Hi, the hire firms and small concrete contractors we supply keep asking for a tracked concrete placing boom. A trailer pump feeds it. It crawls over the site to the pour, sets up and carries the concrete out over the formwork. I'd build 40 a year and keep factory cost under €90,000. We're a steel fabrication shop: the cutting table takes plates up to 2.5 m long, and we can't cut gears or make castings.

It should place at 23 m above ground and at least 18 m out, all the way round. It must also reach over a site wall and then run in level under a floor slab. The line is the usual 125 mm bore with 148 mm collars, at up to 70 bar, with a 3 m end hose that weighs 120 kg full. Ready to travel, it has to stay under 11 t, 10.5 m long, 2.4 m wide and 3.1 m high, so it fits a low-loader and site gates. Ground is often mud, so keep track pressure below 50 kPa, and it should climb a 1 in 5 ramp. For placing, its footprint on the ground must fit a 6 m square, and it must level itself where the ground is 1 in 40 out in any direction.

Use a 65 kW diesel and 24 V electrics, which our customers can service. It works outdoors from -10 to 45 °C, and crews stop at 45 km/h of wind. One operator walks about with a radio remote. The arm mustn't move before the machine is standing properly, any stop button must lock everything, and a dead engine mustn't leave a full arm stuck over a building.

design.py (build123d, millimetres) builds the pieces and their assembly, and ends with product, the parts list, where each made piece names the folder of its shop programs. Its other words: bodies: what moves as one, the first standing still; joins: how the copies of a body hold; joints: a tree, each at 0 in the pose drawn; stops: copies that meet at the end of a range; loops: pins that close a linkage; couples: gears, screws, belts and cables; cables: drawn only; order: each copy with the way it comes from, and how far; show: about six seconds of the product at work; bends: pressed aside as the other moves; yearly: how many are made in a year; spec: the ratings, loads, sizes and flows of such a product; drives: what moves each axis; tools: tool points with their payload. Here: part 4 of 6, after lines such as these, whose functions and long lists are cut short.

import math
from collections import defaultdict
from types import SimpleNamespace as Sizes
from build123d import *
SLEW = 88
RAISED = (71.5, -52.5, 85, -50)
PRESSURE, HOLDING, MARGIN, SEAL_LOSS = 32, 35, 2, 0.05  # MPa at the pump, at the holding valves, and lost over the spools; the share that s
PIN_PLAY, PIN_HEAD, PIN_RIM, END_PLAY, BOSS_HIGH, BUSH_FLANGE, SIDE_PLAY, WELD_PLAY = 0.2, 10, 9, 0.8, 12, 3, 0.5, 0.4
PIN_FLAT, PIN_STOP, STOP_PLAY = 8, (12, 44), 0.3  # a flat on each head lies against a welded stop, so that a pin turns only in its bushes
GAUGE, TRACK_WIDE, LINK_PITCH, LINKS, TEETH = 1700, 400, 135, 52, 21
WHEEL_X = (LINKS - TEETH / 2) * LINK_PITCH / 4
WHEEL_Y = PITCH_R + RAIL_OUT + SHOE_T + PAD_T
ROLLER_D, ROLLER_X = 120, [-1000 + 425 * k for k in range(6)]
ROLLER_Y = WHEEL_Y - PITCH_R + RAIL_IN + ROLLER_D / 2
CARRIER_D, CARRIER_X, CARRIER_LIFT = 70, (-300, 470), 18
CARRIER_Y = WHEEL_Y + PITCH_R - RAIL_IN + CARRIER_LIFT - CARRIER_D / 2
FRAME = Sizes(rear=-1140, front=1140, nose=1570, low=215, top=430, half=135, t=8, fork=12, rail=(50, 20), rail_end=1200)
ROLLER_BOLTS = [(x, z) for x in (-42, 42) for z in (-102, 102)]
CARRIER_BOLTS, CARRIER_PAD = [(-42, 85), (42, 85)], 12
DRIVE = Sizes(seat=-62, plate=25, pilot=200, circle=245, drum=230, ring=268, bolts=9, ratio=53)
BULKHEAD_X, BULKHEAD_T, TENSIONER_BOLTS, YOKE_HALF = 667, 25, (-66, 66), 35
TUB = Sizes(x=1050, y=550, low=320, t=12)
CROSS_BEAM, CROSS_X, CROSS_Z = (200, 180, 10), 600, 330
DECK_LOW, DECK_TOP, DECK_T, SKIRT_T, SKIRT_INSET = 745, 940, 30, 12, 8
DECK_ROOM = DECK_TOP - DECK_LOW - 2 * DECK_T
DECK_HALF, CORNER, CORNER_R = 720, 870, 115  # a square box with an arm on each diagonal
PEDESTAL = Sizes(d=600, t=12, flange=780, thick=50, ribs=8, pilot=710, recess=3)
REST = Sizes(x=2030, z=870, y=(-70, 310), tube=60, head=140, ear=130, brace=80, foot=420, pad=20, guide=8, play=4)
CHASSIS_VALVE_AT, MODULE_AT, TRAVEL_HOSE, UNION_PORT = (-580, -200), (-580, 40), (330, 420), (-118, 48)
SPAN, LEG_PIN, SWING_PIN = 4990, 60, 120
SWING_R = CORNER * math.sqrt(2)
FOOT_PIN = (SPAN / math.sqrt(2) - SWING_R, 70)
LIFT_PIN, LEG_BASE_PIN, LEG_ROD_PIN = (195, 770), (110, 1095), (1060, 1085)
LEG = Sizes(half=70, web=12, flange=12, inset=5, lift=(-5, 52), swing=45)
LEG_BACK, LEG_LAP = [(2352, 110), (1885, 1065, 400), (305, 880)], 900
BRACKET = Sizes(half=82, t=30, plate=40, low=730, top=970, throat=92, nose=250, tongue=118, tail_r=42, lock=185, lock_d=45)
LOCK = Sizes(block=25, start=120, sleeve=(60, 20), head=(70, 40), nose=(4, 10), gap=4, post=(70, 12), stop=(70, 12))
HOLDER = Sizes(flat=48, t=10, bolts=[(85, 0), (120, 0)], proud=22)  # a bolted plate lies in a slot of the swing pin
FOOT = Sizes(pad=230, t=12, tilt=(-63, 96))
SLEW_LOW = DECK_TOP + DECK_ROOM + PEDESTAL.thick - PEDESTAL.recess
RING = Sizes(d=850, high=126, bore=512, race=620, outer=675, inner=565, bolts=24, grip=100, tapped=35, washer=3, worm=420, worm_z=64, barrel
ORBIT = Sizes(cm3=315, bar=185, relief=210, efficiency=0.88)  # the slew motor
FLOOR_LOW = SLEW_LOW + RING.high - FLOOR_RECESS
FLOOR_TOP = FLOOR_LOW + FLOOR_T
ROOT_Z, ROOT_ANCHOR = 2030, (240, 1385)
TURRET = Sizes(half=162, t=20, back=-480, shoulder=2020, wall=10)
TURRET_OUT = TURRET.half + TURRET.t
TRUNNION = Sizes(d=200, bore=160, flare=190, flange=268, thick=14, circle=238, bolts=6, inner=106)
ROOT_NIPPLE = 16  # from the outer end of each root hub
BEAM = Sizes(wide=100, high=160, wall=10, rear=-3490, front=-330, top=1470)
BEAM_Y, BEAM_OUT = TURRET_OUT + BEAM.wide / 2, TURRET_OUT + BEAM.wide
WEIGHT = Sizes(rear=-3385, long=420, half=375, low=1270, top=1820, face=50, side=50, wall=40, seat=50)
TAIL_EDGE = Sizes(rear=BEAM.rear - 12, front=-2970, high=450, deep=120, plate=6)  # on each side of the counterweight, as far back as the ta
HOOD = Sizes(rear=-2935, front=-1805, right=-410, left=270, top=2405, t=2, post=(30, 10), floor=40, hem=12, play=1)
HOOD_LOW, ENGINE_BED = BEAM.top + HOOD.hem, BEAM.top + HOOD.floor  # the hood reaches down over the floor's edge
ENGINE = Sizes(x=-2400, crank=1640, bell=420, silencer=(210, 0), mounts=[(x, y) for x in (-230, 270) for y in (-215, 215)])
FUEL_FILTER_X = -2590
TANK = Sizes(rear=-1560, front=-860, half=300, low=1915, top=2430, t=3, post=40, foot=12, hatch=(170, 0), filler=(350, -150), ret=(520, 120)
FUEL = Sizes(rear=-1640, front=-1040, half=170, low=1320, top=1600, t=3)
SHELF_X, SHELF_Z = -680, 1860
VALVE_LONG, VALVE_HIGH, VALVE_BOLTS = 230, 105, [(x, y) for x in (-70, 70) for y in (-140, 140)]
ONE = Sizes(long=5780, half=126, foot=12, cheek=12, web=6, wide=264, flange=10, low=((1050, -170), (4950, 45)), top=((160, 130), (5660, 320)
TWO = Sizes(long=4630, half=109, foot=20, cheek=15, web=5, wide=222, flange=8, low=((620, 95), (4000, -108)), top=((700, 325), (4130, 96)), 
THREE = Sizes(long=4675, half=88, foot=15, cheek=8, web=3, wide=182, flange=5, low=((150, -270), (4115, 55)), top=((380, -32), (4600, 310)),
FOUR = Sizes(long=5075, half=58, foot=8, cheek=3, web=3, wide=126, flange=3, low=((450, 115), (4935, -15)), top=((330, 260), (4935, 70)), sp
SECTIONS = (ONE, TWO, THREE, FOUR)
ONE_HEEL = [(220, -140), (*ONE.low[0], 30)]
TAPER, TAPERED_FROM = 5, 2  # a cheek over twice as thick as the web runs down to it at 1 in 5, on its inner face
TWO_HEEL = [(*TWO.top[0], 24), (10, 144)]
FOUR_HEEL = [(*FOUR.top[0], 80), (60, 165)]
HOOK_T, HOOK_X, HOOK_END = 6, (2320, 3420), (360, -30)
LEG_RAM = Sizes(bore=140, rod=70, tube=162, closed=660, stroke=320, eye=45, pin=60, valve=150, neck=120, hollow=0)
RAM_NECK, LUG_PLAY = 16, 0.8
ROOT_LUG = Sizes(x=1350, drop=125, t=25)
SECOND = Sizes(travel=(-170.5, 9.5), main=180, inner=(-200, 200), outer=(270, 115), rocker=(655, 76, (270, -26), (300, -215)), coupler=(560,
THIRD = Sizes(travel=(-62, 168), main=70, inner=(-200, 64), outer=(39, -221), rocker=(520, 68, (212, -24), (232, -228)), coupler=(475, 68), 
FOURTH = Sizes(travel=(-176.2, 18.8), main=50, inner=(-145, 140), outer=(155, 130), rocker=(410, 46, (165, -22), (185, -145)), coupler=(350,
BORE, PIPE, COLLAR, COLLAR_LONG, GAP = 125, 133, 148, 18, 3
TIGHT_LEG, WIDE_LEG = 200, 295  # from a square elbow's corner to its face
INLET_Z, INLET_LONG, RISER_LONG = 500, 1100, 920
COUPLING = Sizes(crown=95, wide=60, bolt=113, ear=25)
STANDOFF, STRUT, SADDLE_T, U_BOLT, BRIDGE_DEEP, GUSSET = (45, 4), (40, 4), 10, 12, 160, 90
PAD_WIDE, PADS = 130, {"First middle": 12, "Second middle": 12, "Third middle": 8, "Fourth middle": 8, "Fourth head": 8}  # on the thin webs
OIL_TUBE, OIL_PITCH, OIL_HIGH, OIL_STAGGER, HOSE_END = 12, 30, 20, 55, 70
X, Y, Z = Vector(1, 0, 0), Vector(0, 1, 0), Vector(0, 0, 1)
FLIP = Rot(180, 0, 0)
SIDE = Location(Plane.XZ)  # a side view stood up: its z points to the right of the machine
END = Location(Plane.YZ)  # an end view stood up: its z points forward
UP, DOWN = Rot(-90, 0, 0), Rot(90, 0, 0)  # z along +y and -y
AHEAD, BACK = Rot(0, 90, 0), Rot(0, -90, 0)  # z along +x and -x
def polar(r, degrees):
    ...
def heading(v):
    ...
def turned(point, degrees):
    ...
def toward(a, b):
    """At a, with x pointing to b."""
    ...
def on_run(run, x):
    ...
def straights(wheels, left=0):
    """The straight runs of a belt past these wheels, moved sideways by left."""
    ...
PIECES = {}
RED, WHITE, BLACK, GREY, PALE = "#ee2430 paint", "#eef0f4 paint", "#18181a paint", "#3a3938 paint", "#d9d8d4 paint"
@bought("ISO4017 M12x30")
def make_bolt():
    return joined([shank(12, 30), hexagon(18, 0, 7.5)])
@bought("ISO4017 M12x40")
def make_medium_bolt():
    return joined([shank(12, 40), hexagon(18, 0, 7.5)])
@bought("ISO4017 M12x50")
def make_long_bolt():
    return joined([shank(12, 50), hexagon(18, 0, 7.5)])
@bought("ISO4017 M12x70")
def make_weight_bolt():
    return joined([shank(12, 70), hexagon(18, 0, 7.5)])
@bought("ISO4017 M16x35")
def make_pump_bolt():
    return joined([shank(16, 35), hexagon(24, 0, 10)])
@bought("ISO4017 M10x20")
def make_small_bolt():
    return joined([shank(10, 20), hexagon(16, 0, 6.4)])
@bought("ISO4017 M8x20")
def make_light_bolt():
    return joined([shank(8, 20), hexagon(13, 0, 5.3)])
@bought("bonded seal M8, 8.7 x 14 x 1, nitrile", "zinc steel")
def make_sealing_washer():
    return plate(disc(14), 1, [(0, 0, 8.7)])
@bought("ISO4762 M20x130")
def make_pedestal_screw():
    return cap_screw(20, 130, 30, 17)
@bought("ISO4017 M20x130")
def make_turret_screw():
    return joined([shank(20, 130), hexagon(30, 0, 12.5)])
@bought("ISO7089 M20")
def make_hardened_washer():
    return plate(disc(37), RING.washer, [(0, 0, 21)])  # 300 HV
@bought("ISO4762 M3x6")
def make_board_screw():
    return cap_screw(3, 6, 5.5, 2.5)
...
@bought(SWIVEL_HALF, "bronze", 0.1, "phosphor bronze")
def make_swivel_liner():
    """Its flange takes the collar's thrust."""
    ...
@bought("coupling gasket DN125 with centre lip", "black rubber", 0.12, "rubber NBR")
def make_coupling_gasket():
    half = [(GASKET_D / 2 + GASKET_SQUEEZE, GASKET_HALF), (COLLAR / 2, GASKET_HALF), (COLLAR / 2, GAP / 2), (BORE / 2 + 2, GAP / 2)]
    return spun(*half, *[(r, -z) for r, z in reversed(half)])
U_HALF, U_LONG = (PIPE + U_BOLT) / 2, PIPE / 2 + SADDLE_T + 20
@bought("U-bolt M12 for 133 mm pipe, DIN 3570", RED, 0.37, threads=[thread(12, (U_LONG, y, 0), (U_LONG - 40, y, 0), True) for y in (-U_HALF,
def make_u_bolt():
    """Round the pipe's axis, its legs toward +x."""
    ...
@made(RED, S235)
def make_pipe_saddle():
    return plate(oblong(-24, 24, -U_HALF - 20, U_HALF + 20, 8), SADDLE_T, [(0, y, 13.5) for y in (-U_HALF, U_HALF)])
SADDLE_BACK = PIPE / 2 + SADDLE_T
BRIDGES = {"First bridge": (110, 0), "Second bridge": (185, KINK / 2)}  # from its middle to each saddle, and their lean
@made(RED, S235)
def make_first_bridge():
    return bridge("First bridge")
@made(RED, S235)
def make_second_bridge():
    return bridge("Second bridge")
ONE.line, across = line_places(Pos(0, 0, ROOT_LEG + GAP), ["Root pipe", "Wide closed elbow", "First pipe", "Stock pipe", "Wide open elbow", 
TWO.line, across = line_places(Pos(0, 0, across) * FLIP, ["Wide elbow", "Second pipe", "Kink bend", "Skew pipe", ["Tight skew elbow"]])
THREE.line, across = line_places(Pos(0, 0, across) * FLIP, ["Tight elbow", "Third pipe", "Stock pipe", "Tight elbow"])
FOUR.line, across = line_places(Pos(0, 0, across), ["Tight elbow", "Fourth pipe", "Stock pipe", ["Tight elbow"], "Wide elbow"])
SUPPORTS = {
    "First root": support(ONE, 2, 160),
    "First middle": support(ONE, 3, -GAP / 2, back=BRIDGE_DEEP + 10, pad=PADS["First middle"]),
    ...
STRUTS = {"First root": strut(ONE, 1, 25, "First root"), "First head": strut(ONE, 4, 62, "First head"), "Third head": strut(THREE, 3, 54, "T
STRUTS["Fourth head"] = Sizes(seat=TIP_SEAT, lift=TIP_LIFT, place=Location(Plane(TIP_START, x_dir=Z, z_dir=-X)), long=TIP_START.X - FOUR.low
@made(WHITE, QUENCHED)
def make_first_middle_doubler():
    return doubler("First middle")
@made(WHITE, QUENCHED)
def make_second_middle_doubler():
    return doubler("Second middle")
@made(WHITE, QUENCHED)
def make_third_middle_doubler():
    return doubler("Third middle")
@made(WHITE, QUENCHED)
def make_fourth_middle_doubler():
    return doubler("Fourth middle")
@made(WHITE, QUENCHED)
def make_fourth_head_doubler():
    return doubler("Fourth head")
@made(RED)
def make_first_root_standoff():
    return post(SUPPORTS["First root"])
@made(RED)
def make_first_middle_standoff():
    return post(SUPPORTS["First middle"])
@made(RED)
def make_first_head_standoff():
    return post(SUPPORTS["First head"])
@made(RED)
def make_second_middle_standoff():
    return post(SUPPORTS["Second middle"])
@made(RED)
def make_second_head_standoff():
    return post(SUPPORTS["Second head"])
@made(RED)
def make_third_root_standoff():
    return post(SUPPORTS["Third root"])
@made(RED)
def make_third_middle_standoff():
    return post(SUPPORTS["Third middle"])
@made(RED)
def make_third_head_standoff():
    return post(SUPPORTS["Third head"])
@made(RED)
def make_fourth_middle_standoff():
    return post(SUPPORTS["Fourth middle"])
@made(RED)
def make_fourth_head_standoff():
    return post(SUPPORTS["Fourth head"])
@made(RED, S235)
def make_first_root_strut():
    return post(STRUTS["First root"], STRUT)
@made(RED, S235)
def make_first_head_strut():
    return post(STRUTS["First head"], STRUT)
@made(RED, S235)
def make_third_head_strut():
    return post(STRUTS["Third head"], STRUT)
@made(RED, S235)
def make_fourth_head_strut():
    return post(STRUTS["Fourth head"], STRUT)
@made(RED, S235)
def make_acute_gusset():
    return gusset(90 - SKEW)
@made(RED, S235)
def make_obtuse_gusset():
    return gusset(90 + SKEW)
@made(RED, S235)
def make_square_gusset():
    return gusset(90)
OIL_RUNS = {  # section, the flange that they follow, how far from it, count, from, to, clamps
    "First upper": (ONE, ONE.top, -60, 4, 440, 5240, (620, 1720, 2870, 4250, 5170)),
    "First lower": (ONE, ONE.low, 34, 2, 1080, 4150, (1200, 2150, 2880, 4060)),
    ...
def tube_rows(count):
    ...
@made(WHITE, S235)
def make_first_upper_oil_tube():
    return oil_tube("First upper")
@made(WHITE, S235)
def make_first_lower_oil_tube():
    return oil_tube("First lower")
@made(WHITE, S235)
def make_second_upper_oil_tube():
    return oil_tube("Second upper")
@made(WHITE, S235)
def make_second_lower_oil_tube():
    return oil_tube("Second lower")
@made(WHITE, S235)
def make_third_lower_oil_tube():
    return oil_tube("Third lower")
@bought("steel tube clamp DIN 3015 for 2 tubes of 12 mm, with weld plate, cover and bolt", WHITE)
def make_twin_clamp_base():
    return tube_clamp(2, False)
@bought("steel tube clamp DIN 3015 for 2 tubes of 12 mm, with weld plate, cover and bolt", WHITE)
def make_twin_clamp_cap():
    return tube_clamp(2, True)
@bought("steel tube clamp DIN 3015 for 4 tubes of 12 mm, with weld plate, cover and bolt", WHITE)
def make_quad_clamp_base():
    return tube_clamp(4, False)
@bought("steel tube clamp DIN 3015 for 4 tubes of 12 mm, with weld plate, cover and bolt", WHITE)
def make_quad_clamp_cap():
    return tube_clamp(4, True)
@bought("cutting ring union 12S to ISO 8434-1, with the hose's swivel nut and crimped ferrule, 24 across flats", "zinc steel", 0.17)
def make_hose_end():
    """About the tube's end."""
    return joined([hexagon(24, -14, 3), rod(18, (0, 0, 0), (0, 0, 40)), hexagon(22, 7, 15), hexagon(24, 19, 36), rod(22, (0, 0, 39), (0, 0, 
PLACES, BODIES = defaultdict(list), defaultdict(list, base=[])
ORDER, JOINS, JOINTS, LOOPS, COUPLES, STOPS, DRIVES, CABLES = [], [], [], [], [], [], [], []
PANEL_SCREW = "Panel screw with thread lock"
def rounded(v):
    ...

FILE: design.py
class Stage:
    """A frame on a body. Copies are put on it in the order of assembly."""

    def __init__(self, frame, body, steps=ORDER):
        self.frame, self.body, self.steps = frame, body, steps

    def at(self, place=Pos(), body=None):
        return Stage(self.frame * place, body or self.body, self.steps)

    def aside(self):
        """The same frame, for a group that is built on its own and then fitted."""
        return Stage(self.frame, self.body, [])

    def point(self, *p):
        return rounded((self.frame * Pos(Vector(*p))).position)

    def way(self, v):
        return rounded((self.frame * Pos(Vector(v))).position - self.frame.position)

    def place(self, piece, *places):
        names = []
        for place in places or [Pos()]:
            PLACES[piece].append(self.frame * place)
            names.append(f"{piece}-{len(PLACES[piece])}")
        BODIES[self.body] += names
        return names

    def step(self, names, *moves, **more):
        """moves lead from the copies' place outward."""
        how = {"path": [self.way(move) for move in moves]} if len(moves) > 1 else {"from": self.way(moves[0].normalized()), "travel": round(moves[0].length, 1)} if moves else {}
        self.steps.append({"put": names, **how, **more})
        return names

    def put(self, piece, *places, out=None, travel=300, weld=(), each=(), kind="weld"):
        """One step a copy; it comes along out, or along its own z. It is joined to all of weld, and to its own one of each."""
        names = []
        for place in places or [Pos()]:
            moves = out if isinstance(out, list) else [out or place.z_axis.direction * travel]
            names += self.step(self.place(piece, place), *moves)
        join(names, weld, kind)
        JOINS.extend([a, b, kind] for a, b in zip(names, each))
        return names

    def screw(self, piece, points, z=0, travel=60, *further):
        """A pattern of screws, driven along -z."""
        return self.step(self.place(piece, *[Pos(x, y, z) for x, y in points]), Z * travel, *further)

    def fit(self, group, name, *moves):
        self.steps.append({"group": name, "steps": group.steps})
        self.step(["@" + name], *moves)

    def joint(self, name, moves, at=(0, 0), axis=Z, kind="hinge", **more):
        JOINTS.append({"name": name, "type": kind, "on": self.body, "moves": moves, "at": self.point(at), "axis": self.way(axis), **more})

    def stop(self, piece, at, to, angle=0):
        """Welded to the fork, beside the flat of that pin's head."""
        s = PIN_GRIPS[piece]
        self.put("Leg pin stop" if PIECES[piece]["finish"] == RED else "Pin stop", Pos(Vector(at)) * Rot(0, 0, angle) * Pos(s.flat + STOP_PLAY, 0, s.half), travel=30, weld=to[:1])

    def pin(self, piece, at=(0, 0), angle=0):
        s, here = PIN_GRIPS[piece], self.at(Pos(Vector(at)) * Rot(0, 0, angle))
        here.put(piece, Pos(0, 0, s.half), travel=s.long + 20)
        here.at(Pos(0, 0, s.half - s.long) * FLIP).keep(s.d, "Leg keeper" if PIECES[piece]["finish"] == RED else "Keeper")
        if s.greased:
            here.put("Grease nipple", Pos(0, 0, s.half + PIN_HEAD), travel=20)

    def keep(self, d, piece="Keeper"):
        self.put(f"{piece} {d}", travel=20)
        self.put("Keeper screw with thread lock", Pos(0, 0, PIN_HEAD), travel=30)

    def hub(self, piece, d, room, plates, at=(0, 0)):
        hub_ = self.put(piece, Pos(Vector(at)), weld=plates)
        return lambda: self.put(f"Bush {d}", *facing(at, hub_half(room)), travel=80, weld=hub_, kind="press")

    def spot(self, p, way=None):
        return [self.body, self.point(p), *([self.way(Vector(way).normalized())] if way else [])]


def join(these, those, kind="weld"):
    JOINS.extend([a, b, kind] for a in these for b in those)


def facing(at, half):
    """Two places that look outward from +half and -half."""
    return [Pos(Vector(at) + Z * half), Pos(Vector(at) - Z * half) * FLIP]


def twins(inner, t):
    """Places of two like plates whose inner faces lie at +inner and -inner."""
    return [Pos(0, 0, inner), Pos(0, 0, -inner - t)]


def push(ram):
    return math.pi * ram.bore**2 / 4


def pull(ram):
    return push(ram) - math.pi * ram.rod**2 / 4


def lever(pivot, base, eye):
    a, b = Vector(base) - Vector(pivot), Vector(eye) - Vector(pivot)
    return abs(a.cross(b).Z) / (a - b).length


def cylinder(stage, name, piece, ram, base, eye, other, *moves):
    """A cylinder from base on the stage's body to eye on the other body."""
    barrel_, long = stage.at(toward(base, eye), name + " barrel"), (Vector(eye) - Vector(base)).length
    parts = barrel_.place(piece + " cylinder barrel") + barrel_.at(Pos(long, 0), name + " rod").place(piece + " cylinder rod")
    stage.step(parts, *moves)
    stage.joint(name + " barrel", name + " barrel", base)
    barrel_.joint(name + " stroke", name + " rod", (long, 0), X, "slide", range=[round(ram.closed - long, 1), round(ram.closed + ram.stroke - long, 1)])
    LOOPS.append({"between": [name + " rod", other], "at": stage.point(eye), "axis": stage.way(Z)})
    return parts, barrel_


def drive(joint, by, rated, peak, speed):
    """Holding valves, check valves and spring brakes lock each axis."""
    DRIVES.append({"joint": joint, "by": by, "rated": round(rated, -2), "peak": round(peak, -2), "speed": speed, "brake": True})


def ram_drive(joint, by, area, arm, speed):
    """Rated while it moves, with the losses in spool and seals; its peak is at the pump's cut-off."""
    drive(joint, by, (PRESSURE - MARGIN) * (1 - SEAL_LOSS) * area * arm / 1000, PRESSURE * area * arm / 1000, speed)


def hose_clamp(stage, place, to):
    stage.put("Hose clamp base", place, travel=100, weld=to)
    stage.put("Hose clamp cap", place, travel=100)
    stage.at(place).screw("Medium bolt", [(0, 0)], COOLER.top)


def weld_saddle(stage, seat, to, lift=0):
    return stage.put("Pipe saddle", seat * Pos(SADDLE_BACK + lift, 0, 0) * BACK, travel=150, weld=to)


def strap(stage, seat, lift=0, way=X * -200, away=None):
    here = stage.at(seat)
    here.put("U bolt", out=way)
    back = here.at(Pos(SADDLE_BACK + lift, 0, 0) * AHEAD)
    for side in (-1, 1):
        back.screw("Nut", [(0, side * U_HALF)], 0, 22, away or Y * 300 * side)


def gasket(stage, start, travel=30):
    stage.put("Coupling gasket", start * Pos(0, 0, -GAP / 2), travel=travel)


def couple(stage, start, grips, roll=90, travel=110, further=((), ())):
    """Two halves over the collars; where they grip only the piece before, they are a swivel's. further: more moves for each half and its bolt."""
    sides = [start * Pos(0, 0, -GAP / 2) * Rot(0, 0, roll + a) for a in (0, 180)]
    ways = [[side.x_axis.direction * travel, *moves] for side, moves in zip(sides, further)]
    for side, way in zip(sides, ways):
        if len(grips) > 1:
            stage.put("Coupling half", side, out=way, weld=grips, kind="clamp")
            continue
        g = stage.aside()
        half, _ = g.step(g.place("Swivel half", side) + g.place("Swivel liner", side))
        g.put("Grease nipple", side * SWIVEL_NIPPLE, travel=20)
        stage.fit(g, half.lower(), *way)
        join([half], grips, "clamp")
    for side, way in zip(sides, ways):
        stage.put("Long bolt", side * Pos(COUPLING.ear, COUPLING.bolt) * AHEAD, out=way)


BASE = Stage(Pos(), "base")
TRACK_SIDES = {"right": (Pos(0, -GAUGE / 2) * SIDE, 1), "left": (Pos(0, GAUGE / 2) * SIDE, -1)}
INLET = Pos(-TIGHT_LEG - GAP - INLET_LONG, 0, INLET_Z) * AHEAD
INLET_SEAT = INLET * Pos(0, 0, TIGHT_LEG + GAP + INLET_LONG - TUB.x - TUB.t - 24)
RISER_SEAT = Pos(0, 0, DECK_TOP - DECK_T - 24) * Rot(0, 0, -90)
SWING_HUB = Pos(SWING_R, 0, BRACKET.low + SWING_HALF) * Rot(0, 0, 85)  # its grease fitting looks out through the bracket's throat
REST_TOP = Pos(REST.x - REST.head / 2, 0, REST.z + REST.tube / 2)
REST_SWITCH = REST_TOP * Pos(REST.head / 2 + 25, 0, -10)
MODULE, CHASSIS_STOP = Pos(*MODULE_AT, DECK_TOP + MODULE_PAD), Rot(0, 0, -90) * Pos(0, -SKIRT_OUT - MODULE_PAD, (DECK_LOW + DECK_TOP) / 2) * SIDE
INWARD = {name: Rot(0, 0, angle + 180) * Pos(-SWING_R, 0) for name, (angle, _) in CORNERS.items()}  # on each swing pin, x toward the slew axis
LOCK_SWITCHES = {name: INWARD[name] * Pos(SWITCH_X, -stows * LOCK_AT.Y, SWITCH_Z) * Rot(0, 0, 180) * AHEAD for name, (_, stows) in CORNERS.items()}
LOCK_BLOCKS, SWING_STOPS = {}, {}


def weld_track_frame(s, outward):
    channel = s.put("Track frame", AHEAD, out=Y * 300)
    s.put("Carrier pad", *[Pos(x, FRAME.top) * UP for x in CARRIER_X], weld=channel)
    s.put("Tensioner bulkhead", Pos(BULKHEAD_X, 0) * AHEAD, out=Y * -300, weld=channel)
    rails = s.put("Roller rail", *[Pos(0, FRAME.low, z * (FRAME_IN - FRAME.rail[0] / 2)) * UP for z in (1, -1)], out=Y * -300, weld=channel)
    forks = s.put("Idler fork", *twins(FRAME_IN, FRAME.fork), out=X * 500, weld=channel, each=rails)
    for y in (WHEEL_Y + YOKE_HALF + 0.5, WHEEL_Y - YOKE_HALF - 20.5):
        s.at(Pos(0, y)).put("Idler guide", *twins(FRAME_IN - 40, 40), out=X * 500, each=forks)
    end = s.put("Frame end", Pos(FRAME.rear, 0) * BACK, weld=channel + rails)
    s.put("Drive plate", Pos(-WHEEL_X, WHEEL_Y) * twins(-DRIVE.seat, DRIVE.plate)[outward > 0], out=X * -300, weld=end)
    s.put("Track guard", *[Pos(x, 0) * twins(FRAME_IN, FRAME.t)[outward < 0] for x in ROLLER_X[1:-1:2] + [ROLLER_X[-1] - 120]], out=Y * -300, weld=channel)
    return channel


def weld_base():
    s, low = BASE, DECK_LOW + DECK_T
    beams = s.put("Cross beam", *[Pos(x, BEAM_HALF, CROSS_Z) * SIDE for x in (-CROSS_X, CROSS_X)], out=Z * 300)
    sides = s.at(SIDE).put("Tub side", *twins(TUB.y - TUB.t, TUB.t), out=Y * 300, weld=beams)
    front = s.put("Tub front", Pos(TUB.x, 0) * END, weld=sides)
    rear = s.put("Tub rear", Rot(0, 0, 180) * Pos(TUB.x, 0) * END, weld=sides)
    both = [Pos(), Rot(0, 0, 180)]
    bottoms = s.at(Pos(0, 0, DECK_LOW)).put("Base bottom", *both, each=sides[::-1])
    ring = s.at(Pos(0, 0, low)).put("Pedestal shell", *both, each=bottoms)
    walls = [[ring[0]], [ring[1]]]
    bushes, corners = [], []
    flank = toward(ARM_ROOT, ARM_TIP) * Rot(0, 0, math.degrees(math.atan(SKIRT_T / ARM_SKIRT))) * SIDE
    for angle, _ in CORNERS.values():
        half, corner = int(not 0 < angle < 180), s.at(Rot(0, 0, angle))
        bushes.append(corner.at(SWING_HUB).hub("Swing hub", SWING_PIN, SWING_HALF, [bottoms[half]]))
        hub_ = BODIES["base"][-1]
        walls[half] += [hub_, *corner.at(Pos(0, 0, low) * SIDE).put("Base spoke", *twins(SPOKE_Y, SKIRT_T), out=Y * 300, weld=[bottoms[half], ring[half], hub_])]
        corners.append(corner.at(Pos(0, 0, low + DECK_ROOM / 2)).put("Base corner", flank, FLIP * flank, out=Z * 300, weld=[bottoms[half], hub_]))
        walls[half] += corners[-1]
    skirts = []
    for k, halves_ in enumerate(((0, 1), (0,), (0, 1), (1,))):
        skirts += s.put("Base skirt", Rot(0, 0, 90 * k) * Pos(REST_START - SKIRT_T, 0, low) * END, out=Z * 300, weld=[*[bottoms[h] for h in halves_], corners[k][0], corners[(k + 1) % 4][1]])
        for h in halves_:
            walls[h].append(skirts[-1])
    tops = [s.put("Base top", Pos(0, 0, DECK_TOP - DECK_T) * place, weld=wall)[0] for place, wall in zip(both, walls)]
    top = s.at(Pos(0, 0, DECK_TOP))
    drum = top.put("Pedestal shell", *both, each=tops)
    for pair in (bottoms, ring, tops, drum):
        join(pair[:1], pair[1:])
    ribs = []
    for k in range(PEDESTAL.ribs):
        half = 2 * k // PEDESTAL.ribs
        ribs += top.put("Pedestal rib", Rot(0, 0, 15 + 360 * k / PEDESTAL.ribs) * Pos(PEDESTAL.d / 2, 6) * SIDE, out=Z * 300, weld=[tops[half], drum[half]])
    top.put("Pedestal flange", Pos(0, 0, DECK_ROOM), weld=drum + ribs)
    top.put("Valve pad", Pos(*CHASSIS_VALVE_AT), weld=tops[1:])
    s.put("Module pad", *[place * Pos(0, 0, -MODULE_PAD) for place in (MODULE, CHASSIS_STOP)], travel=60, each=[tops[0], skirts[2]])
    for name in CORNERS:
        inward, deck = s.at(INWARD[name]), [tops["right" in name]]
        LOCK_BLOCKS[name] = inward.put("Lock block", Pos(0, 0, DECK_TOP), weld=deck)
        SWING_STOPS[name] = inward.at(SIDE).put("Swing stop", *twins(CORNER_R, LOCK.stop[1])[:: CORNERS[name][1]], out=Y * 200, weld=deck + LOCK_BLOCKS[name])
        s.put("Lock switch post", LOCK_SWITCHES[name] * Pos(0, 0, -LOCK.post[1]), out=Z * 200, weld=LOCK_BLOCKS[name])
    arms = s.put("Rest arm", *[Pos(REST_START, y, REST.z) * END for y in REST.y], weld=skirts[:1])
    head = s.put("Rest head", Pos(REST.x - REST.head / 2, REST_MIDDLE + REST_WIDE / 2, REST.z) * SIDE, out=X * 300, weld=arms)
    rest = s.at(Pos(0, REST_MIDDLE) * SIDE)
    rest.put("Rest brace", *twins(REST.brace / 2 - 12, 12), out=Y * -300, weld=head + front)
    rest.put("Rest ear", *twins(REST_WIDE / 2, 10), out=Y * 300, weld=head)
    s.put("Rest guide", *[REST_TOP * Rot(0, 0, a) * Pos(0, FOUR.wide / 2 + REST.play) * END for a in (0, 180)], out=Z * 200, weld=head)
    s.put("Rest switch pad", REST_SWITCH * Pos(0, 0, -15), out=X * 100, weld=head)
    for side, (place, outward) in TRACK_SIDES.items():
        frame = s.at(place).aside()
        join(weld_track_frame(frame, outward), beams)
        s.fit(frame, side + " track frame", Y * -500 * outward)
    weld_saddle(s, INLET_SEAT, rear)
    s.put("Pipe saddle", RISER_SEAT * Pos(SADDLE_BACK, 0, 0) * BACK, out=Z * -300, weld=tops[1:])
    for press in bushes:
        press()
    s.put("Grease nipple", *[Rot(0, 0, angle) * SWING_HUB * nipple_place(SWING_PIN) for angle, _ in CORNERS.values()], travel=40)
    s.put("Tub grommet", *[Pos(-TUB.x, side * TRAVEL_HOSE[0], TRAVEL_HOSE[1]) * BACK for side in (-1, 1)], travel=40)
    x, y = CHASSIS_VALVE_AT
    s.put("Deck grommet", Pos(x, y, low) * FLIP, Pos(x, -y, low) * FLIP, Pos(x, -y, DECK_TOP - DECK_T), travel=40)
    s.put("Rest pad", REST_TOP, weld=head, kind="glue")
    for place in [REST_SWITCH, *LOCK_SWITCHES.values()]:
        s.put("Position switch", place, travel=60)
        s.at(place).screw("Light bolt", SWITCH_BOLTS, 6)
    for piece, place in (("Chassis module", MODULE), ("Chassis stop button", CHASSIS_STOP)):
        s.put(piece, place, travel=60)
        s.at(place).screw("Light bolt", MODULE_BOLTS, MODULE_FOOT)


def fit_track(side):
    place, outward = TRACK_SIDES[side]
    s = BASE.at(place)

    def wheel(stage, name, fixed, turning, move):
        parts = fixed + stage.at(body=f"{side} {name}").place(turning)
        s.step(parts, move)
        JOINTS.append({"name": f"{side} {name}", "type": "hinge", "on": "base", "moves": f"{side} {name}", "at": stage.point(0, 0), "axis": [0, 1, 0]})
        return parts

    idler = s.at(Pos(WHEEL_X, WHEEL_Y))
    spring = idler.at(Pos(-TENSIONER_LONG, 0) * AHEAD)
    idler_wheel = wheel(idler, "idler", idler.place("Idler yoke") + spring.place("Track tensioner") + spring.place("Recoil spring", Pos(0, 0, 22)), "Idler wheel", X * 1000)[-1]
    s.at(Pos(BULKHEAD_X, WHEEL_Y) * BACK).screw("Medium bolt", [(y, 0) for y in TENSIONER_BOLTS])
    for k, x in enumerate(ROLLER_X, 1):
        roller = s.at(Pos(x, ROLLER_Y))
        wheel(roller, f"roller {k}", roller.place("Roller shaft"), "Roller shell", Y * -300)
        s.at(Pos(x, FRAME.low - 15) * DOWN).screw("Bolt", ROLLER_BOLTS)
    for k, x in enumerate(CARRIER_X, 1):
        carrier = s.at(Pos(x, CARRIER_Y))
        wheel(carrier, f"carrier {k}", carrier.place("Carrier bracket"), "Carrier shell", Y * 100)
        s.at(Pos(x, FRAME.top + CARRIER_PAD) * UP).screw("Small bolt", PAD_HOLES, 10)
    axle = s.at(Pos(-WHEEL_X, WHEEL_Y) * Rot(0, 90 - 90 * outward, 0) * Rot(0, 0, 90 - 90 * outward))
    rotor, case, drum = wheel(axle, "track", axle.at(body=side + " rotor").place("Travel rotor") + axle.place("Travel motor"), "Travel hub", Z * 400 * outward)
    JOINTS.append({**JOINTS[-1], "name": side + " rotor", "moves": side + " rotor"})
    COUPLES.append({"follows": side + " rotor", "drive": side + " track", "ratio": -DRIVE.ratio, "between": [rotor, drum], "unit": True})
    axle.at(Pos(0, 0, DRIVE.seat - DRIVE.plate) * FLIP).screw("Medium bolt", DRIVE_BOLTS, 0, 240, X * -500)
    hub_ = axle.at(body=side + " track")
    sprocket = s.at(Pos(-WHEEL_X, WHEEL_Y), hub_.body).put("Sprocket", out=Z * 300 * outward)
    hub_.screw("Long bolt", SPROCKET_BOLTS, SPROCKET_HALF)
    loop = s.at(Pos(0, WHEEL_Y))
    chain = s.step(loop.place("Track") + loop.place("Pad studs"), in_place="opened")
    COUPLES.append({"follows": side + " idler", "drive": side + " track", "between": [idler_wheel, *sprocket], "belt": chain[0]})
    drive(side + " track", [case, rotor], 6800, 7500, 210)


LEGS, LOCKS = {}, {}


def fit_leg(name):
    angle, stows = CORNERS[name]
    corner = BASE.at(Rot(0, 0, angle) * Pos(SWING_R, 0) * SIDE)
    bracket, leg, foot = [corner.at(body=f"{name} {part}") for part in ("bracket", "leg", "foot")]
    sleeves = (EAR_IN + BRACKET.half) / 2

    g = bracket.aside()
    plates = g.put("Bracket top", Pos(0, BRACKET.top) * UP if stows > 0 else Pos(0, BRACKET_ROOF) * DOWN)
    cheeks = g.put("Bracket cheek", *twins(BRACKET.half, BRACKET.t), out=X * 400, weld=plates)
    g.put("Bracket bottom", Pos(0, BRACKET.low) * DOWN, weld=cheeks)
    g.put("Leg sleeve", *facing(LEG_BASE_PIN, sleeves), out=Y * 200, each=cheeks)
    g.put("Lock pin sleeve", UP * Rot(0, 0, stows * TAIL_ANGLE) * Pos(BRACKET.lock, 0, LOCK_TOP + CLIP_Z) * Rot(0, 0, 90), travel=50, weld=plates)
    g.stop("Lift pin", LIFT_PIN, cheeks)
    g.stop("Leg base pin", LEG_BASE_PIN, cheeks)
    bracket.fit(g, bracket.body, (X * 500).rotate(Axis.Y, -stows * LEG.swing / 2))
    tail = BASE.at(lock_place(name) * Pos(0, 0, BRACKET_ROOF), bracket.body)
    tail.put("Swing pin", travel=SWING_LONG + 200)
    tail.put("Axle holder", out=[X * 14, Z * 100])
    tail.screw("Bolt", HOLDER.bolts, HOLDER.t)
    LOCKS[name] = hole = tail.at(Pos(BRACKET.lock, 0, LOCK.sleeve[1]) * Rot(0, 0, -90))
    lock = hole.at(body=name + " lock").put("Swing lock pin", travel=LOCK_LONG + 10)
    hole.at(body=name + " clip").put("Lock pin clip", Pos(0, 0, CLIP_Z), out=X * -80)
    ends = (-OVERRUN, LEG.swing + OVERRUN)
    corner.joint(name + " swing", bracket.body, (0, DECK_TOP), Y * stows, range=list(ends), holds_by=lock + LOCK_BLOCKS[name], after={name + " lift": 30, name + " clip": 80, name + " lock": 80})
    hole.joint(name + " lock", name + " lock", kind="slide", range=[0, LOCK_LONG + 10], comes_out=True, holds_by="hand", after={name + " clip": 80})
    hole.joint(name + " clip", name + " clip", (0, 0, CLIP_Z), -X, "slide", range=[0, 80], comes_out=True)
    STOPS.extend({"joint": name + " swing", "at": at, "between": [plates[0], stop]} for at, stop in zip(ends, SWING_STOPS[name]))

    g = leg.aside()
    right, left = twins(LEG_IN, LEG.web)
    webs = g.put("Leg web", left)
    flanges = g.put("Leg back", weld=webs) + g.put("Leg belly", weld=webs)
    flanges += g.put("Leg top", toward(LEG_BACK[2], LEG_SEAM) * Pos(0, -LEG.inset) * DOWN, out=Z * 300, weld=webs + flanges[:1])
    webs = g.put("Leg web", right, weld=flanges) + webs
    ears = g.put("Leg ear", *twins(LEG.half, BRACKET.half - LEG.half), out=Y * 300, each=webs)
    g.stop("Leg rod pin", LEG_ROD_PIN, g.put("Leg sleeve", *facing(LEG_ROD_PIN, sleeves), each=ears))
    for press in [g.hub("Leg hub", LEG_PIN, BRACKET.half, webs, LIFT_PIN), g.hub("Foot hub", 40, BRACKET.half, webs, FOOT_PIN)]:
        press()
    leg.fit(g, leg.body, X * 400)
    bracket.pin("Lift pin", LIFT_PIN)
    bracket.joint(name + " lift", leg.body, LIFT_PIN, range=list(LEG.lift))

    g = foot.at(Pos(FOOT_PIN[0], 0)).aside()
    sole = g.put("Foot plate", UP)
    ears = g.put("Foot ear", *twins(BRACKET.half, FOOT.t), out=Y * 200, weld=sole)
    g.stop("Foot pin", (0, FOOT_PIN[1]), ears, 90)
    for ear, side in zip(ears, (0, 180)):
        g.put("Foot gusset", *[Rot(0, side, 0) * Pos(x + 4, FOOT.t, BRACKET.half + FOOT.t) * BACK for x in (-45, 45)], out=Y * 200, weld=[ear, *sole])
    foot.fit(g, foot.body, X * 400)
    foot.pin("Foot pin", FOOT_PIN, 90)
    leg.joint(name + " foot", foot.body, FOOT_PIN, range=list(FOOT.tilt), holds_by="load", after={name + " lift": 30})

    parts, LEGS[name] = cylinder(bracket, name, "Leg", LEG_RAM, LEG_BASE_PIN, LEG_ROD_PIN, leg.body, Y * 300)
    bracket.pin("Leg base pin", LEG_BASE_PIN)
    leg.pin("Leg rod pin", LEG_ROD_PIN)
    ram_drive(name + " lift", parts, push(LEG_RAM), lever(LIFT_PIN, LEG_BASE_PIN, LEG_ROD_PIN), 4)


UPPER = BASE.at(Rot(0, 0, SLEW), "turret")
WORM = Pos(-RING.worm, 0, SLEW_LOW + RING.worm_z) * UP
RISER = Pos(0, 0, INLET_Z + TIGHT_LEG + GAP)
TURRET_SEAT = RISER * Pos(0, 0, RISER_LONG + GAP + PIPES["Turret pipe"] / 2) * Rot(0, 0, 180)
PAST_SADDLE = (COLLAR - PIPE) / 2 + 1


def fit_riser():
    s = BASE
    s.step(s.place("Union barrel", Pos(0, 0, DECK_TOP)) + UPPER.place("Union spool", Pos(0, 0, DECK_TOP)), Z * 500)
    s.screw("Bolt", UNION_BOLTS, DECK_TOP + 18)
    riser = s.put("Riser pipe", RISER, out=[Y * PAST_SADDLE, Z * 212, Y * -PAST_SADDLE, Z * 600])
    strap(s, RISER_SEAT, way=[X * -140, Z * -500], away=X * 400)
    return riser


def fit_inlet(riser):
    s, start = BASE, INLET * Pos(0, 0, INLET_LONG + GAP) * Rot(0, 0, 180)
    gasket(s, RISER, -30)
    bend = s.put("Tight elbow", start, out=Z * -500)
    couple(s, RISER, bend + riser, 0, 110, [[Y * 250, Z * -500], [Y * -250, Z * -500]])
    gasket(s, start, -30)
    inlet = s.put("Inlet pipe", INLET, out=[X * -15, Z * PAST_SADDLE, X * -1200])
    couple(s, start, inlet + bend, 90, 150, 2 * [[Z * -400]])
    strap(s, INLET_SEAT)


def weld_turret(g):
    floor = g.put("Turret floor", Pos(0, 0, FLOOR_LOW))
    view = g.at(SIDE)
    lugs = view.put("Anchor lug", *twins(ANCHOR_IN + 3, TURRET.t), out=Y * 300, weld=floor)
    view.put("Anchor sleeve", *facing(ROOT_ANCHOR, ANCHOR_IN + ANCHOR_SLEEVE / 2), each=lugs)
    sides = view.put("Turret side", *twins(TURRET.half, TURRET.t), out=Y * 300, weld=floor)
    sleeves = view.put("Anchor sleeve", *facing(ROOT_ANCHOR, ANCHOR_OUT - ANCHOR_SLEEVE / 2), each=sides)
    view.put("Pin stop", Pos(ROOT_ANCHOR[0] + ANCHOR_FLAT + STOP_PLAY, ROOT_ANCHOR[1], -ANCHOR_OUT) * FLIP, travel=30, weld=sleeves[1:])
    weld_saddle(g, TURRET_SEAT, g.put("Turret pipe stay", TURRET_SEAT * Pos(SADDLE_BACK, 0, -TURRET.wall / 2), travel=600, weld=sides))
    wall = g.put("Turret wall", Pos(-325, 0) * END, out=Z * 1000, weld=floor + sides)
    g.put("Valve shelf", Pos(0, 0, SHELF_Z), travel=400, weld=wall + sides)
    beams = [g.put(piece, Pos(BEAM.rear, y * BEAM_Y, BEAM_MIDDLE) * END, out=Y * 300 * y, weld=[side])[0] for piece, y, side in zip(("Right tail beam", "Left tail beam"), (-1, 1), sides)]
    g.put("Tail rung", *[Pos(x, TURRET_OUT, BEAM_MIDDLE) * SIDE for x in RUNG_X], out=Z * 300, weld=beams)
    ties = view.put("Tail tie", *twins(TURRET_OUT, 20), out=Y * 700, each=sides)
    JOINS.extend([a, b, "weld"] for a, b in zip(ties, beams))
    seat = g.put("Weight seat", Pos(0, 0, BEAM.top - WEIGHT.seat), weld=beams)
    g.put("Tail plate", Pos(BEAM.rear - 12, 0) * END, out=X * -300, weld=beams + seat)
    for piece, x in (*[("Tail tab", x) for x in TAIL_TAB_X], ("Tail eye", TAIL_EYE_X)):
        view.put(piece, Pos(x, BEAM_LOW, BEAM_OUT - 2 * BEAM.wall - TAB_T), out=Y * -100, weld=beams[:1])
    g.put("Weight stop", Pos(WEIGHT.rear - WEIGHT_STOP / 2 - 10, BEAM_OUT, BEAM.top + WEIGHT_STOP / 2) * SIDE, out=Z * 300, weld=beams)
    arms = g.put("Floor outrigger", *[Pos(x, -BEAM_OUT, BEAM.top - OUTRIGGER / 2) * SIDE for x in OUTRIGGER_X], weld=beams[:1])
    deck = g.put("Engine floor", Pos(0, 0, BEAM.top), weld=beams + arms)
    frames = [Pos(HOOD.rear + HOOD_LONG / 2, y, HOOD_LOW) * Rot(0, 0, a) * SIDE for y, a in ((HOOD.left - HOOD.t, 0), (HOOD.right + HOOD.t, 180))]
    posts = g.put("Hood post", *[Pos(x - HOOD_LONG / 2, 0) * frame for x in POST_X for frame in frames], weld=deck)
    for k, frame in enumerate(frames):
        g.put("Hood side rail", frame * Pos(0, EAVE_Z), weld=posts[k::2])
    g.put("Hood rear rail", Pos(HOOD.rear + HOOD.t, HOOD_MIDDLE, HOOD_LOW + EAVE_Z) * END, travel=-100, weld=posts[:2])
    for x in STAND_X:
        posts = g.put("Tank post", *[Pos(x, y * (BEAM_Y + 10), BEAM.top) for y in (-1, 1)], each=beams)
        g.put("Tank rail", Pos(x, 0, STAND_TOP - 10), weld=posts)
    for place in BEAM_CLAMPS:
        hose_clamp(g, place, beams[1:])
    g.put("Battery tray", Pos(BATTERY.x, BATTERY.y, BATTERY.z), out=Y * 300, weld=beams[1:])


def fit_fuel_tank(s):
    g = s.at(Pos(FUEL.rear, 0, FUEL.low)).aside()
    shell = g.put("Fuel tank shell", Pos(FUEL_LONG / 2, 0) * END)
    ends = g.put("Fuel tank end", END, Pos(FUEL_LONG - FUEL.t, 0) * END, out=Z * 400, weld=shell)
    g.put("Drain plug", Pos(FUEL_LONG / 2, DRAIN_Y), travel=-50, weld=shell)
    lid = g.put("Fuel tank lid", Pos(0, 0, FUEL_HIGH), weld=shell + ends)
    g.put("Fuel filler", Pos(FUEL_LONG / 2, 90, FUEL_HIGH + FUEL.t), weld=lid)
    for end, x, a in zip(ends, RUNG_X, (90, -90)):
        g.put("Fuel tank lug", *[Pos(x - FUEL.rear, y, RUNG_LOW - FUEL_LUG_T - FUEL.low) * Rot(0, 0, a) for y in FUEL_LUGS], weld=[end])
    s.fit(g, "fuel tank", Z * -500)
    s.at(Pos(0, 0, RUNG_LOW - FUEL_LUG_T) * FLIP).screw("Light bolt", [(x, y) for x in RUNG_X for y in FUEL_LUGS], travel=30)


def fit_turret():
    g = UPPER.aside()
    weld_turret(g)
    fit_fuel_tank(g)
    ring, worm = g.at(Pos(0, 0, SLEW_LOW)), g.at(WORM, "slew worm")
    unit = ring.place("Slew housing") + BASE.place("Slew wheel ring", Pos(0, 0, SLEW_LOW)) + worm.place("Slew worm")
    g.step(unit, Z * -300)
    g.screw("Hardened washer", TURRET_BOLTS, FLOOR_TOP, 1000)
    g.screw("Turret screw", TURRET_BOLTS, FLOOR_TOP + RING.washer, 1000)
    flange = Pos(0, 0, RING.barrel)
    motor = g.step(g.place("Slew motor", WORM * flange) + worm.place("Slew motor shaft", flange), Y * 300)
    g.at(WORM * flange).screw("Bolt", MOTOR_BOLTS, 14, 35)
    BASE.fit(g, "turret", Z * 1000)
    under = BASE.at(Pos(0, 0, DECK_TOP + DECK_ROOM) * FLIP)
    under.screw("Hardened washer", PEDESTAL_BOLTS, 0, 900)
    under.screw("Pedestal screw", PEDESTAL_BOLTS, RING.washer, 900)
    BASE.joint("slew", "turret", (0, 0, SLEW_LOW + RING.worm_z), range=[-180 - SLEW, 180 - SLEW])
    UPPER.at(WORM).joint("slew worm", "slew worm")
    COUPLES.append({"follows": "slew worm", "drive": "slew", "ratio": RING.ratio, "between": [unit[2], unit[1]], "unit": True})
    # Full and level, the arm asks 33 kN m: 12 on a 3 degree slope, 8 against a 14 m/s wind, 9 to start in 2 s and 4 for the ring's friction.
    per_bar = ORBIT.cm3 / (20 * math.pi) * ORBIT.efficiency * RING.ratio * RING.efficiency
    drive("slew", motor, ORBIT.bar * per_bar, ORBIT.relief * per_bar, 3)


ENGINE_AT = UPPER.at(Pos(ENGINE.x, 0, ENGINE.crank))
PUMP = ENGINE_AT.at(Pos(ENGINE.bell, 0) * END)
STANDBY = UPPER.at(Pos(BATTERY.x, BATTERY.y, BATTERY.z + 8) * Pos(*STANDBY_AT))

def fit_power_pack():
    s, e = UPPER, ENGINE_AT
    g = s.at(Pos(WEIGHT.rear, 0)).aside()
    face = g.put("Weight face", END)
    sides = g.at(SIDE).put("Weight side", *twins(WEIGHT.half - WEIGHT.side, WEIGHT.side), out=X * 500, weld=face)
    slabs = g.put("Weight slab", Pos(0, 0, BEAM.top), Pos(0, 0, WEIGHT.top - WEIGHT.wall), out=X * 500, weld=face + sides)
    g.put("Weight face", Pos(WEIGHT.long - WEIGHT.face, 0) * END, weld=sides + slabs)
    s.fit(g, "counterweight", Z * 600)
    s.at(Pos(WEIGHT.rear, 0, BEAM.top - WEIGHT.seat) * FLIP).screw("Weight bolt", WEIGHT_BOLTS, travel=100)
    tail = s.at(Pos(0, 0, EDGE_MIDDLE) * SIDE)
    for place in facing((0, 0), WEIGHT.half):
        tail.put("Tail edge", place)
        tail.at(place).screw("Bolt", EDGE_BOLTS, TAIL_EDGE.plate, 200)

    s.screw("Engine mount", MOUNT_HOLES, ENGINE_BED)
    unit = e.place("Diesel engine") + e.place("Engine fan", Pos(-365, 0, 250) * BACK) + e.place("Radiator") + e.place("Fan guard") + e.place("Air filter") + e.place("Silencer", Pos(*ENGINE.silencer))
    e.step(unit + PUMP.place("Pump coupling", Pos(0, 0, -90)), Z * 1300)
    for side in (-1, 1):
        e.screw("Bolt", [p for p in ENGINE.mounts if p[1] * side > 0], ENGINE_FOOT + FOOT_T, 35, Y * 400 * side)
    PUMP.put("Hydraulic pump", out=[Z * 85, Y * 1000])
    PUMP.screw("Pump bolt", PUMP_BOLTS, 14, 35.5, Y * 1000)
    s.put("Fuel filter", Pos(FUEL_FILTER_X, FILTER_BOLTS[0][1], ENGINE_BED), out=Y * -300)
    s.screw("Small bolt", FILTER_BOLTS, ENGINE_BED + 10)

    g = s.at(Pos(TANK.rear, 0, TANK.low)).aside()
    shell = g.put("Oil tank shell", Pos(TANK_LONG / 2, 0) * END)
    ends = g.put("Oil tank rear", END, out=Z * 600, weld=shell) + g.put("Oil tank front", Pos(TANK_LONG - TANK.t, 0) * END, out=Z * 600, weld=shell)
    g.put("Suction elbow", END * Pos(*SUCTION), out=X * -300, weld=ends[:1])
    g.put("Tank port", END * Pos(*PUMP_DRAIN) * FLIP, END * Pos(*UNION_DRAIN, TANK_LONG), END * Pos(*STANDBY_SUCTION) * FLIP, travel=30, each=ends + ends[:1])
    hose_clamp(g, TANK_CLAMP, shell)
    g.put("Drain plug", Pos(TANK_LONG / 2, DRAIN_Y), travel=-50, weld=shell)
    g.put("Tank foot", *[Pos(x - TANK.rear, 0, -TANK.foot) for x in STAND_X], out=Z * -100, weld=shell)
    lid = g.put("Oil tank lid", Pos(0, 0, TANK_HIGH - LID_T), weld=shell + ends)
    g.put("Oil dipstick", Pos(*TANK.dipstick, TANK_HIGH), weld=lid)
    hatch = g.at(Pos(*TANK.hatch, TANK_HIGH))
    hatch.put("Hatch gasket")
    hatch.put("Tank hatch", Pos(0, 0, HATCH_GAP))
    hatch.screw(PANEL_SCREW, HATCH_BOLTS, HATCH_GAP + 4)
    for parts, at in ((("Filler breather", "Filler cap"), TANK.filler), (("Return filter",), TANK.ret)):
        g.step([g.place(piece, Pos(*at, TANK_HIGH))[0] for piece in parts], Z * 400)
        g.at(Pos(*at, TANK_HIGH)).screw(PANEL_SCREW, NECK_BOLTS, 5, 20)
    s.fit(g, "oil tank", Z * 800)
    for x, away in zip(STAND_X, (-200, 50)):
        s.at(Pos(x, 0, STAND_TOP - 10) * FLIP).screw("Small bolt", TANK_BOLTS, 0, 30, X * away, Z * -800)

    for stage, piece in ((s.at(Pos(SHELF_X, 0, SHELF_Z + 10)), "Arm valve bank"), (BASE.at(Pos(*CHASSIS_VALVE_AT, DECK_TOP + 12)), "Chassis valve bank")):
        stage.put(piece, travel=20)
        stage.screw("Small bolt", VALVE_BOLTS, 10, 30)
    tray = s.at(Pos(BATTERY.x, BATTERY.y, BATTERY.z + 8))
    tray.put("Battery", out=Y * 400)
    tray.put("Fused isolator", Pos(ISOLATOR_X, 0), out=Y * 400)
    tray.put("Emergency pump", Pos(*STANDBY_AT), out=Y * 400)
    tray.screw("Light bolt", TRAY_BOLTS, 12)

    hood = s.at(Pos(HOOD.rear, HOOD_MIDDLE, HOOD_LOW) * SIDE)
    g = hood.aside()
    roof = g.put("Hood roof")
    right, left = twins(HOOD_WIDE / 2, HOOD.t)
    panels = g.put("Hood right", right, weld=roof) + g.put("Hood left", left, out=Z * -300, weld=roof)
    g.put("Hood header", Pos(HOOD_LONG - HOOD.t, 0) * AHEAD, weld=roof + panels)
    s.fit(g, "hood", Z * 1400)
    for place, up in zip(facing((0, 0), HOOD_WIDE / 2 + HOOD.t), (1, -1)):
        hood.at(place).screw(PANEL_SCREW, [(x, up * z) for x, z in SIDE_SCREWS])
    hood.at(Pos(0, EAVE_Z) * BACK).screw(PANEL_SCREW, REAR_TAPS)


BOX = UPPER.at(Pos(C.rear, -BEAM_OUT - SPACER_T, C.low) * SIDE)


def fit_cabinet():
    g = BOX.aside()
    back = g.put("Cabinet back")
    g.put("Cabinet spacer", *[Pos(x, 0, -SPACER_T) for x in sorted({x for x, _ in CABINET_BOLTS})], out=Z * -100, weld=back)
    walls = g.put("Cabinet floor", Pos(0, 0, WALL_MIDDLE), weld=back)
    walls += g.put("Cabinet roof", Pos(0, 0, WALL_MIDDLE), weld=back + walls)
    jamb = g.put("Cabinet jamb", Pos(0, 0, C.deep - C.t), weld=walls)
    hinges = [Pos(HINGE_X, y, HINGE_Z) * UP for y in HINGE_Y]
    g.put("Hinge lower half", *hinges, out=X * 50, weld=walls[1:])
    g.put("Door seal", Pos(0, 0, C.deep), weld=jamb, kind="glue")
    BOX.fit(g, "cabinet", Z * 400)
    s = BOX
    s.screw("Sealing washer", CABINET_BOLTS, BACK_T)
    s.screw("Light bolt", CABINET_BOLTS, BACK_T + 1)
    for piece, at in (("Valve controller", CONTROLLER_AT), ("Radio receiver", RECEIVER_AT), ("Safety relay", MONITOR_AT)):
        s.put(piece, Pos(*at, BACK_T))
    s.screw(PANEL_SCREW, UNIT_TAPS, BACK_T + 6)
    s.screw("Board standoff", BOARD_TAPS, BACK_T)
    s.put("Stop relay board", Pos(*BOARD_AT, BACK_T + 10))
    s.screw("Board screw", BOARD_TAPS, BACK_T + 10 + BOARD_T)
    glands = [Pos(x, 0, z) * DOWN for x, z in GLANDS]
    for piece, nut, places in (("Twin gland", "Gland nut", glands[:1]), ("Cable gland", "Gland nut", glands[1:]), ("Emergency stop button", "Stop button nut", [Pos(C.wide, *STOP_AT) * AHEAD]),
                               ("Reset button", "Reset button nut", [Pos(C.wide, *RESET_AT) * AHEAD]), ("Mode key switch", "Mode switch nut", [Pos(C.wide, *MODE_AT) * AHEAD]),
                               ("Recovery key switch", "Recovery switch nut", [Pos(C.wide, *RECOVERY_AT) * AHEAD]), ("Tail key switch", "Tail switch nut", [Pos(C.wide, *TAIL_KEY_AT) * AHEAD]), ("Radio aerial", "Aerial nut", [Pos(AERIAL_AT[0], C.high, AERIAL_AT[1]) * UP])):
        s.put(piece, *places, travel=55)
        s.put(nut, *places, travel=-55)

    door = s.at(body="door")
    g = door.aside()
    face = g.at(Pos(0, 0, DOOR_Z))
    leaf = face.put("Cabinet door")
    face.put("Lock plate", Pos(*C.lock, C.t), weld=leaf)
    g.put("Hinge upper half", *hinges, out=X * 50, weld=leaf)
    lock = g.at(Pos(*C.lock, DOOR_Z + C.t))
    parts = lock.step(lock.place("Lock barrel") + lock.at(body="door lock").place("Lock plug") + lock.place("Lock seal"), Z * 40)
    lock.put("Lock nut", travel=-30)
    door.fit(g, "door", Y * 25, Z * 200)
    s.at(body="door lock").put("Lock cam", Pos(*C.lock, DOOR_Z + C.t - 10), out=[Z * -30, X * 200, Z * 200])
    for piece in ("Window gasket", "Cabinet window"):
        door.put(piece, Pos(0, 0, DOOR_Z), travel=30)
    s.joint("door", "door", (HINGE_X, HINGE_Y[0], HINGE_Z), Y, range=[0, C.opens], after={"door lock": 90}, holds_by="hand", lifts_off=True)
    door.joint("door lock", "door lock", (*C.lock, DOOR_Z), range=[0, 90], holds_by=parts[:2])


NAMES = ("First", "Second", "Third", "Fourth")
FOLDS = (SECOND, THIRD, FOURTH)
BENDS = [b - a for a, b in zip((0, *RAISED), RAISED)]
ARM = [UPPER.at(Pos(0, 0, ROOT_Z) * SIDE * Rot(0, 0, BENDS[0]), "first section")]
for _k in (1, 2, 3):
    ARM.append(ARM[-1].at(Pos(SECTIONS[_k - 1].long, 0) * Rot(0, 0, BENDS[_k]), NAMES[_k].lower() + " section"))
BENT_FLANGES = (  # piece, from, to, on top
    [("First heel flange", ONE_HEEL[0][0], ONE.laps[0], False), ("First nose flange", ONE.laps[1], ONE.long, True)],
    [("Second heel flange", TWO_HEEL[1][0], TWO.laps[0], True)],
    [("Third nose flange", THREE.laps[0], THREE.long, True)],
    [("Fourth heel flange", FOUR_HEEL[1][0], FOUR.laps[0], True)],
)
CLAMPS = {2: "Twin clamp", 4: "Quad clamp"}
BARRELS = []


def oil_place(name, x):
    s, run, inset = OIL_RUNS[name][:3]
    return toward(on_run(run, x), on_run(run, x + 1)) * Pos(0, inset, s.half)


def tube_ends(name, k):
    """Both ends of a tube, looking outward. Neighbours are staggered, so that a spanner gets on each nut."""
    count, x0, x1 = OIL_RUNS[name][3:6]
    start = oil_place(name, x0) * Pos(OIL_STAGGER * (k % 2), tube_rows(count)[k], OIL_HIGH)
    return [start * BACK, start * Pos(x1 - x0, 0) * AHEAD]


def weld_gussets(g, stand, brace, post_, web, brace_):
    """On the first section on both sides of the stand-off's foot; and between it and its strut, where there is room."""
    way, half, z = stand.place.z_axis.direction, stand.section.half, brace.place.position.Z
    corners = [(side, half, -way, web) for side in (X, -X)] * (stand.section is ONE)
    corners += [(-brace.place.z_axis.direction, z - math.copysign(STRUT[0] / 2, z), way, brace_)] * (abs(z) - STRUT[0] / 2 - half > 2 * GUSSET)
    for side, z, other, to in corners:
        skin, lean = stand.place.position + (side - way * side.dot(way)).normalized() * (STANDOFF[0] / 2), round(side.dot(other), 3)
        place = Location(Plane(skin + way * ((z - skin.Z) / way.Z), x_dir=side, z_dir=side.cross(other))) * Pos(0, 0, -3)
        g.put("Acute gusset" if lean > 0 else "Obtuse gusset" if lean else "Square gusset", place, out=[(side + other) * 15, Y * 300], weld=post_ + to)


def weld_section(k):
    """Each side is spliced lying flat, from both faces, ground flush and tested. The sides and diaphragms are welded on the lower flange, and the top flange closes the box."""
    s, name, g = SECTIONS[k], NAMES[k], ARM[k].aside()

    def along(webs, x0, x1):
        return [web for web, (a, b, _) in zip(webs, wall(s)) if a < x1 and x0 < b]

    def laid(run, a, b, face, backward):
        """backward: its fishtail points to the section's foot."""
        return toward(on_run(run, b if backward else a), on_run(run, b + 1)) * face * Rot(0, 0, 180 * backward)

    runs = [(f"{name} top flange", a, b, True, laid(s.top, a, b, UP, s is THREE)) for a, b in s.tops]
    runs += [(f"{name} {kind} flange", a, b, False, laid(s.low, a, b, DOWN, s is FOUR)) for (a, b), kind in zip(s.lows, ("fork", "bottom") if s is FOUR else ("bottom", "fork"))]
    flanges, left, right = [], [], []

    def lay_flanges(top):
        for piece, a, b, side, place in runs + [(*row, Pos()) for row in BENT_FLANGES[k]]:
            if side == top:
                butts = [other for other, c, d, side in flanges if side == top and (c == b or d == a)]
                way = toward(*(s.top if top else s.low)).y_axis.direction * (300 if top else -300)
                flanges.append((g.put(piece, place, out=way, weld=along(left, a, b) + along(right, a, b) + butts)[0], a, b, top))

    lay_flanges(False)
    for plates, hand, z in ((left, "left", -1), (right, "right", 1)):
        flat = g.aside()
        for part, (x0, x1, t) in zip(("foot cheek", "web", *["outer web"] * (len(s.splices) - 2), "head cheek"), wall(s)):
            piece = f"{name} right {part}" if z > 0 and t > TAPERED_FROM * s.web else f"{name} {part}"
            plates += flat.put(piece, twins(s.half - t, t)[z < 0], weld=plates[-1:] + [f for f, a, b, _ in flanges if a < x1 and x0 < b])
        g.fit(flat, f"{name.lower()} {hand} side", Z * 300 * z)
    for letter, x in zip("abcdef", s.diaphragms):
        g.put(f"{name} diaphragm {letter}", Pos(x, 0) * AHEAD, out=Y * 400, weld=along(left, x, x) + along(right, x, x) + [f for f, a, b, _ in flanges if a < x < b])
    lay_flanges(True)
    feet, heads, bushes = [right[0], left[0]], [right[-1], left[-1]], []

    if k == 0:
        hubs = g.put("Root hub", *facing((0, 0), sum(ROOT_HUB) / 2), each=feet)
        bushes.append(lambda: g.put("Bush 200", *facing((0, 0), ROOT_HUB[1]), each=hubs, kind="press"))
        bushes.append(lambda: g.put("Grease nipple", *[place * nipple_place(TRUNNION.d) for place in facing((0, 0), ROOT_HUB[1] - ROOT_NIPPLE)], travel=20))
    else:
        j = FOLDS[k - 1]
        bushes.append(g.at(Rot(0, 0, 180)).hub(f"{name} main hub", j.main, j.rooms[0], feet))
        bosses = g.put(f"Boss {j.ram.pin}" if s is FOUR else f"{name} foot boss", *facing(j.outer, s.half), travel=40, each=feet)
        g.stop(f"{name} coupler pin", j.outer, bosses)
    if s is TWO:
        bushes.append(lambda: g.put("Grease nipple", Rot(0, 0, 180) * nipple_place(SECOND.main), travel=20))
        eye, corner = straights(s.side[:2])[0]
        g.at(toward(corner, eye) * Pos(s.flange * math.sin(math.radians(heading(corner - eye) - heading(Vector(s.low[1]) - corner))), 0)).put("Fork strip", Pos(0, 0, s.wide / 2) * UP, Pos(0, s.flange, -s.wide / 2) * DOWN, out=[X * 5, Y * 200], each=feet, weld=["Second bottom flange-1"])
    if k < 3:
        j = FOLDS[k]
        for kind, d, at in (("main", j.main, (s.long, 0)), ("rocker", j.ram.pin, (s.long + j.inner[0], j.inner[1]))):
            bosses = g.put(f"Boss {d}", *facing(at, s.half), each=heads)
            if d != SECOND.main:  # the hollow pin is bolted to its boss
                g.stop(f"{NAMES[k + 1]} {kind} pin", at, bosses)
        for sizes in [j.lug] + [ROOT_LUG] * (k == 0):
            under = [f for f, a, b, top in flanges if not top and a < sizes.x < b]
            lugs = g.at(lug_place(s, sizes) * Rot(0, 180 * (sizes is ROOT_LUG), 0)).put(f"{name} lug", *twins(j.ram.eye + LUG_PLAY, sizes.t), out=Y * -300, weld=under)
            g.stop(f"{name} lug pin", lug_place(s, sizes).position, lugs[sizes is ROOT_LUG:])
    else:
        tip = g.put("Tip plate", Pos(s.low[1][0], 0) * AHEAD, weld=heads + [f for f, a, b, _ in flanges if b == s.low[1][0]])
        for x in HOOK_X:
            place = Pos(x, on_run(s.low, x)[1] + 45, s.half) * BACK
            hook = g.put("Hose hook", place, out=Z * 300, weld=along(right, x, x))
            g.put("Hook buckle", place * Pos(HOOK_END[0] - 17, HOOK_END[1] + HOOK_T / 2) * UP, out=Z * 100, weld=hook)

    for key, stand in SUPPORTS.items():
        if key.startswith(name):
            x = stand.seat.position.X
            web = along(right if k == 0 else left, x, x)
            if key in PADS:
                web = g.put(key + " doubler", twins(s.half, PADS[key])[k > 0], travel=-60 if k else 60, weld=web + [f for f, a, b, _ in flanges if a < stand.foot.X < b])
            post_ = g.put(key + " standoff", stand.place, travel=-300, weld=web)
            if name + " bridge" in BRIDGES and "middle" in key:
                post_ = g.put(name + " bridge", stand.seat * Location(Plane((0, -6, 0), x_dir=Z, z_dir=Y)), out=stand.seat.x_axis.direction * -300, weld=post_)
            for seat in seats(key):
                weld_saddle(g, seat, post_)
            if key in STRUTS:
                weld_saddle(g, STRUTS[key].seat, g.put(key + " strut", STRUTS[key].place, out=Y * 300, weld=post_ if k < 3 else tip), STRUTS[key].lift)
            if key in STRUTS and k < 3:
                weld_gussets(g, stand, STRUTS[key], post_, along(right, x, x), [key + " strut-1"])
    clamps = {key: [g.put(CLAMPS[run[3]] + " base", oil_place(key, x), travel=60, weld=along(right, x, x))[0] for x in run[6]] for key, run in OIL_RUNS.items() if run[0] is s}
    for press in bushes:
        press()
    for key, held in clamps.items():
        count = OIL_RUNS[key][3]
        tubes = g.put(key + " oil tube", *[tube_ends(key, n)[0] * FLIP for n in range(count)], out=Z * 100, weld=held, kind="clamp")
        for n, tube_ in enumerate(tubes):
            for end in tube_ends(key, n):
                g.put("Hose end", end, out=[end.z_axis.direction * 16, Z * 60], weld=[tube_], kind="crimp")
        g.put(CLAMPS[count] + " cap", *[oil_place(key, x) for x in OIL_RUNS[key][6]], travel=60, weld=tubes, kind="clamp")
    return g


def seats(key):
    """Where a stand-off's U-bolts lie."""
    name, seat = key.split()[0] + " bridge", SUPPORTS[key].seat
    if name in BRIDGES and "middle" in key:
        reach, lean = BRIDGES[name]
        return [seat * Rot(0, s * lean, 0) * Pos(0, 0, s * reach) for s in (-1, 1)]
    return [seat]


def knuckle(j, bend):
    """Where the two links and the rod meet, from the joint."""
    inner, outer, a, b = Vector(j.inner), turned(j.outer, bend), j.rocker[0], j.coupler[0]
    d = (outer - inner).length
    return inner + polar(a, heading(outer - inner) - math.degrees(math.acos((a * a + d * d - b * b) / (2 * a * d))))
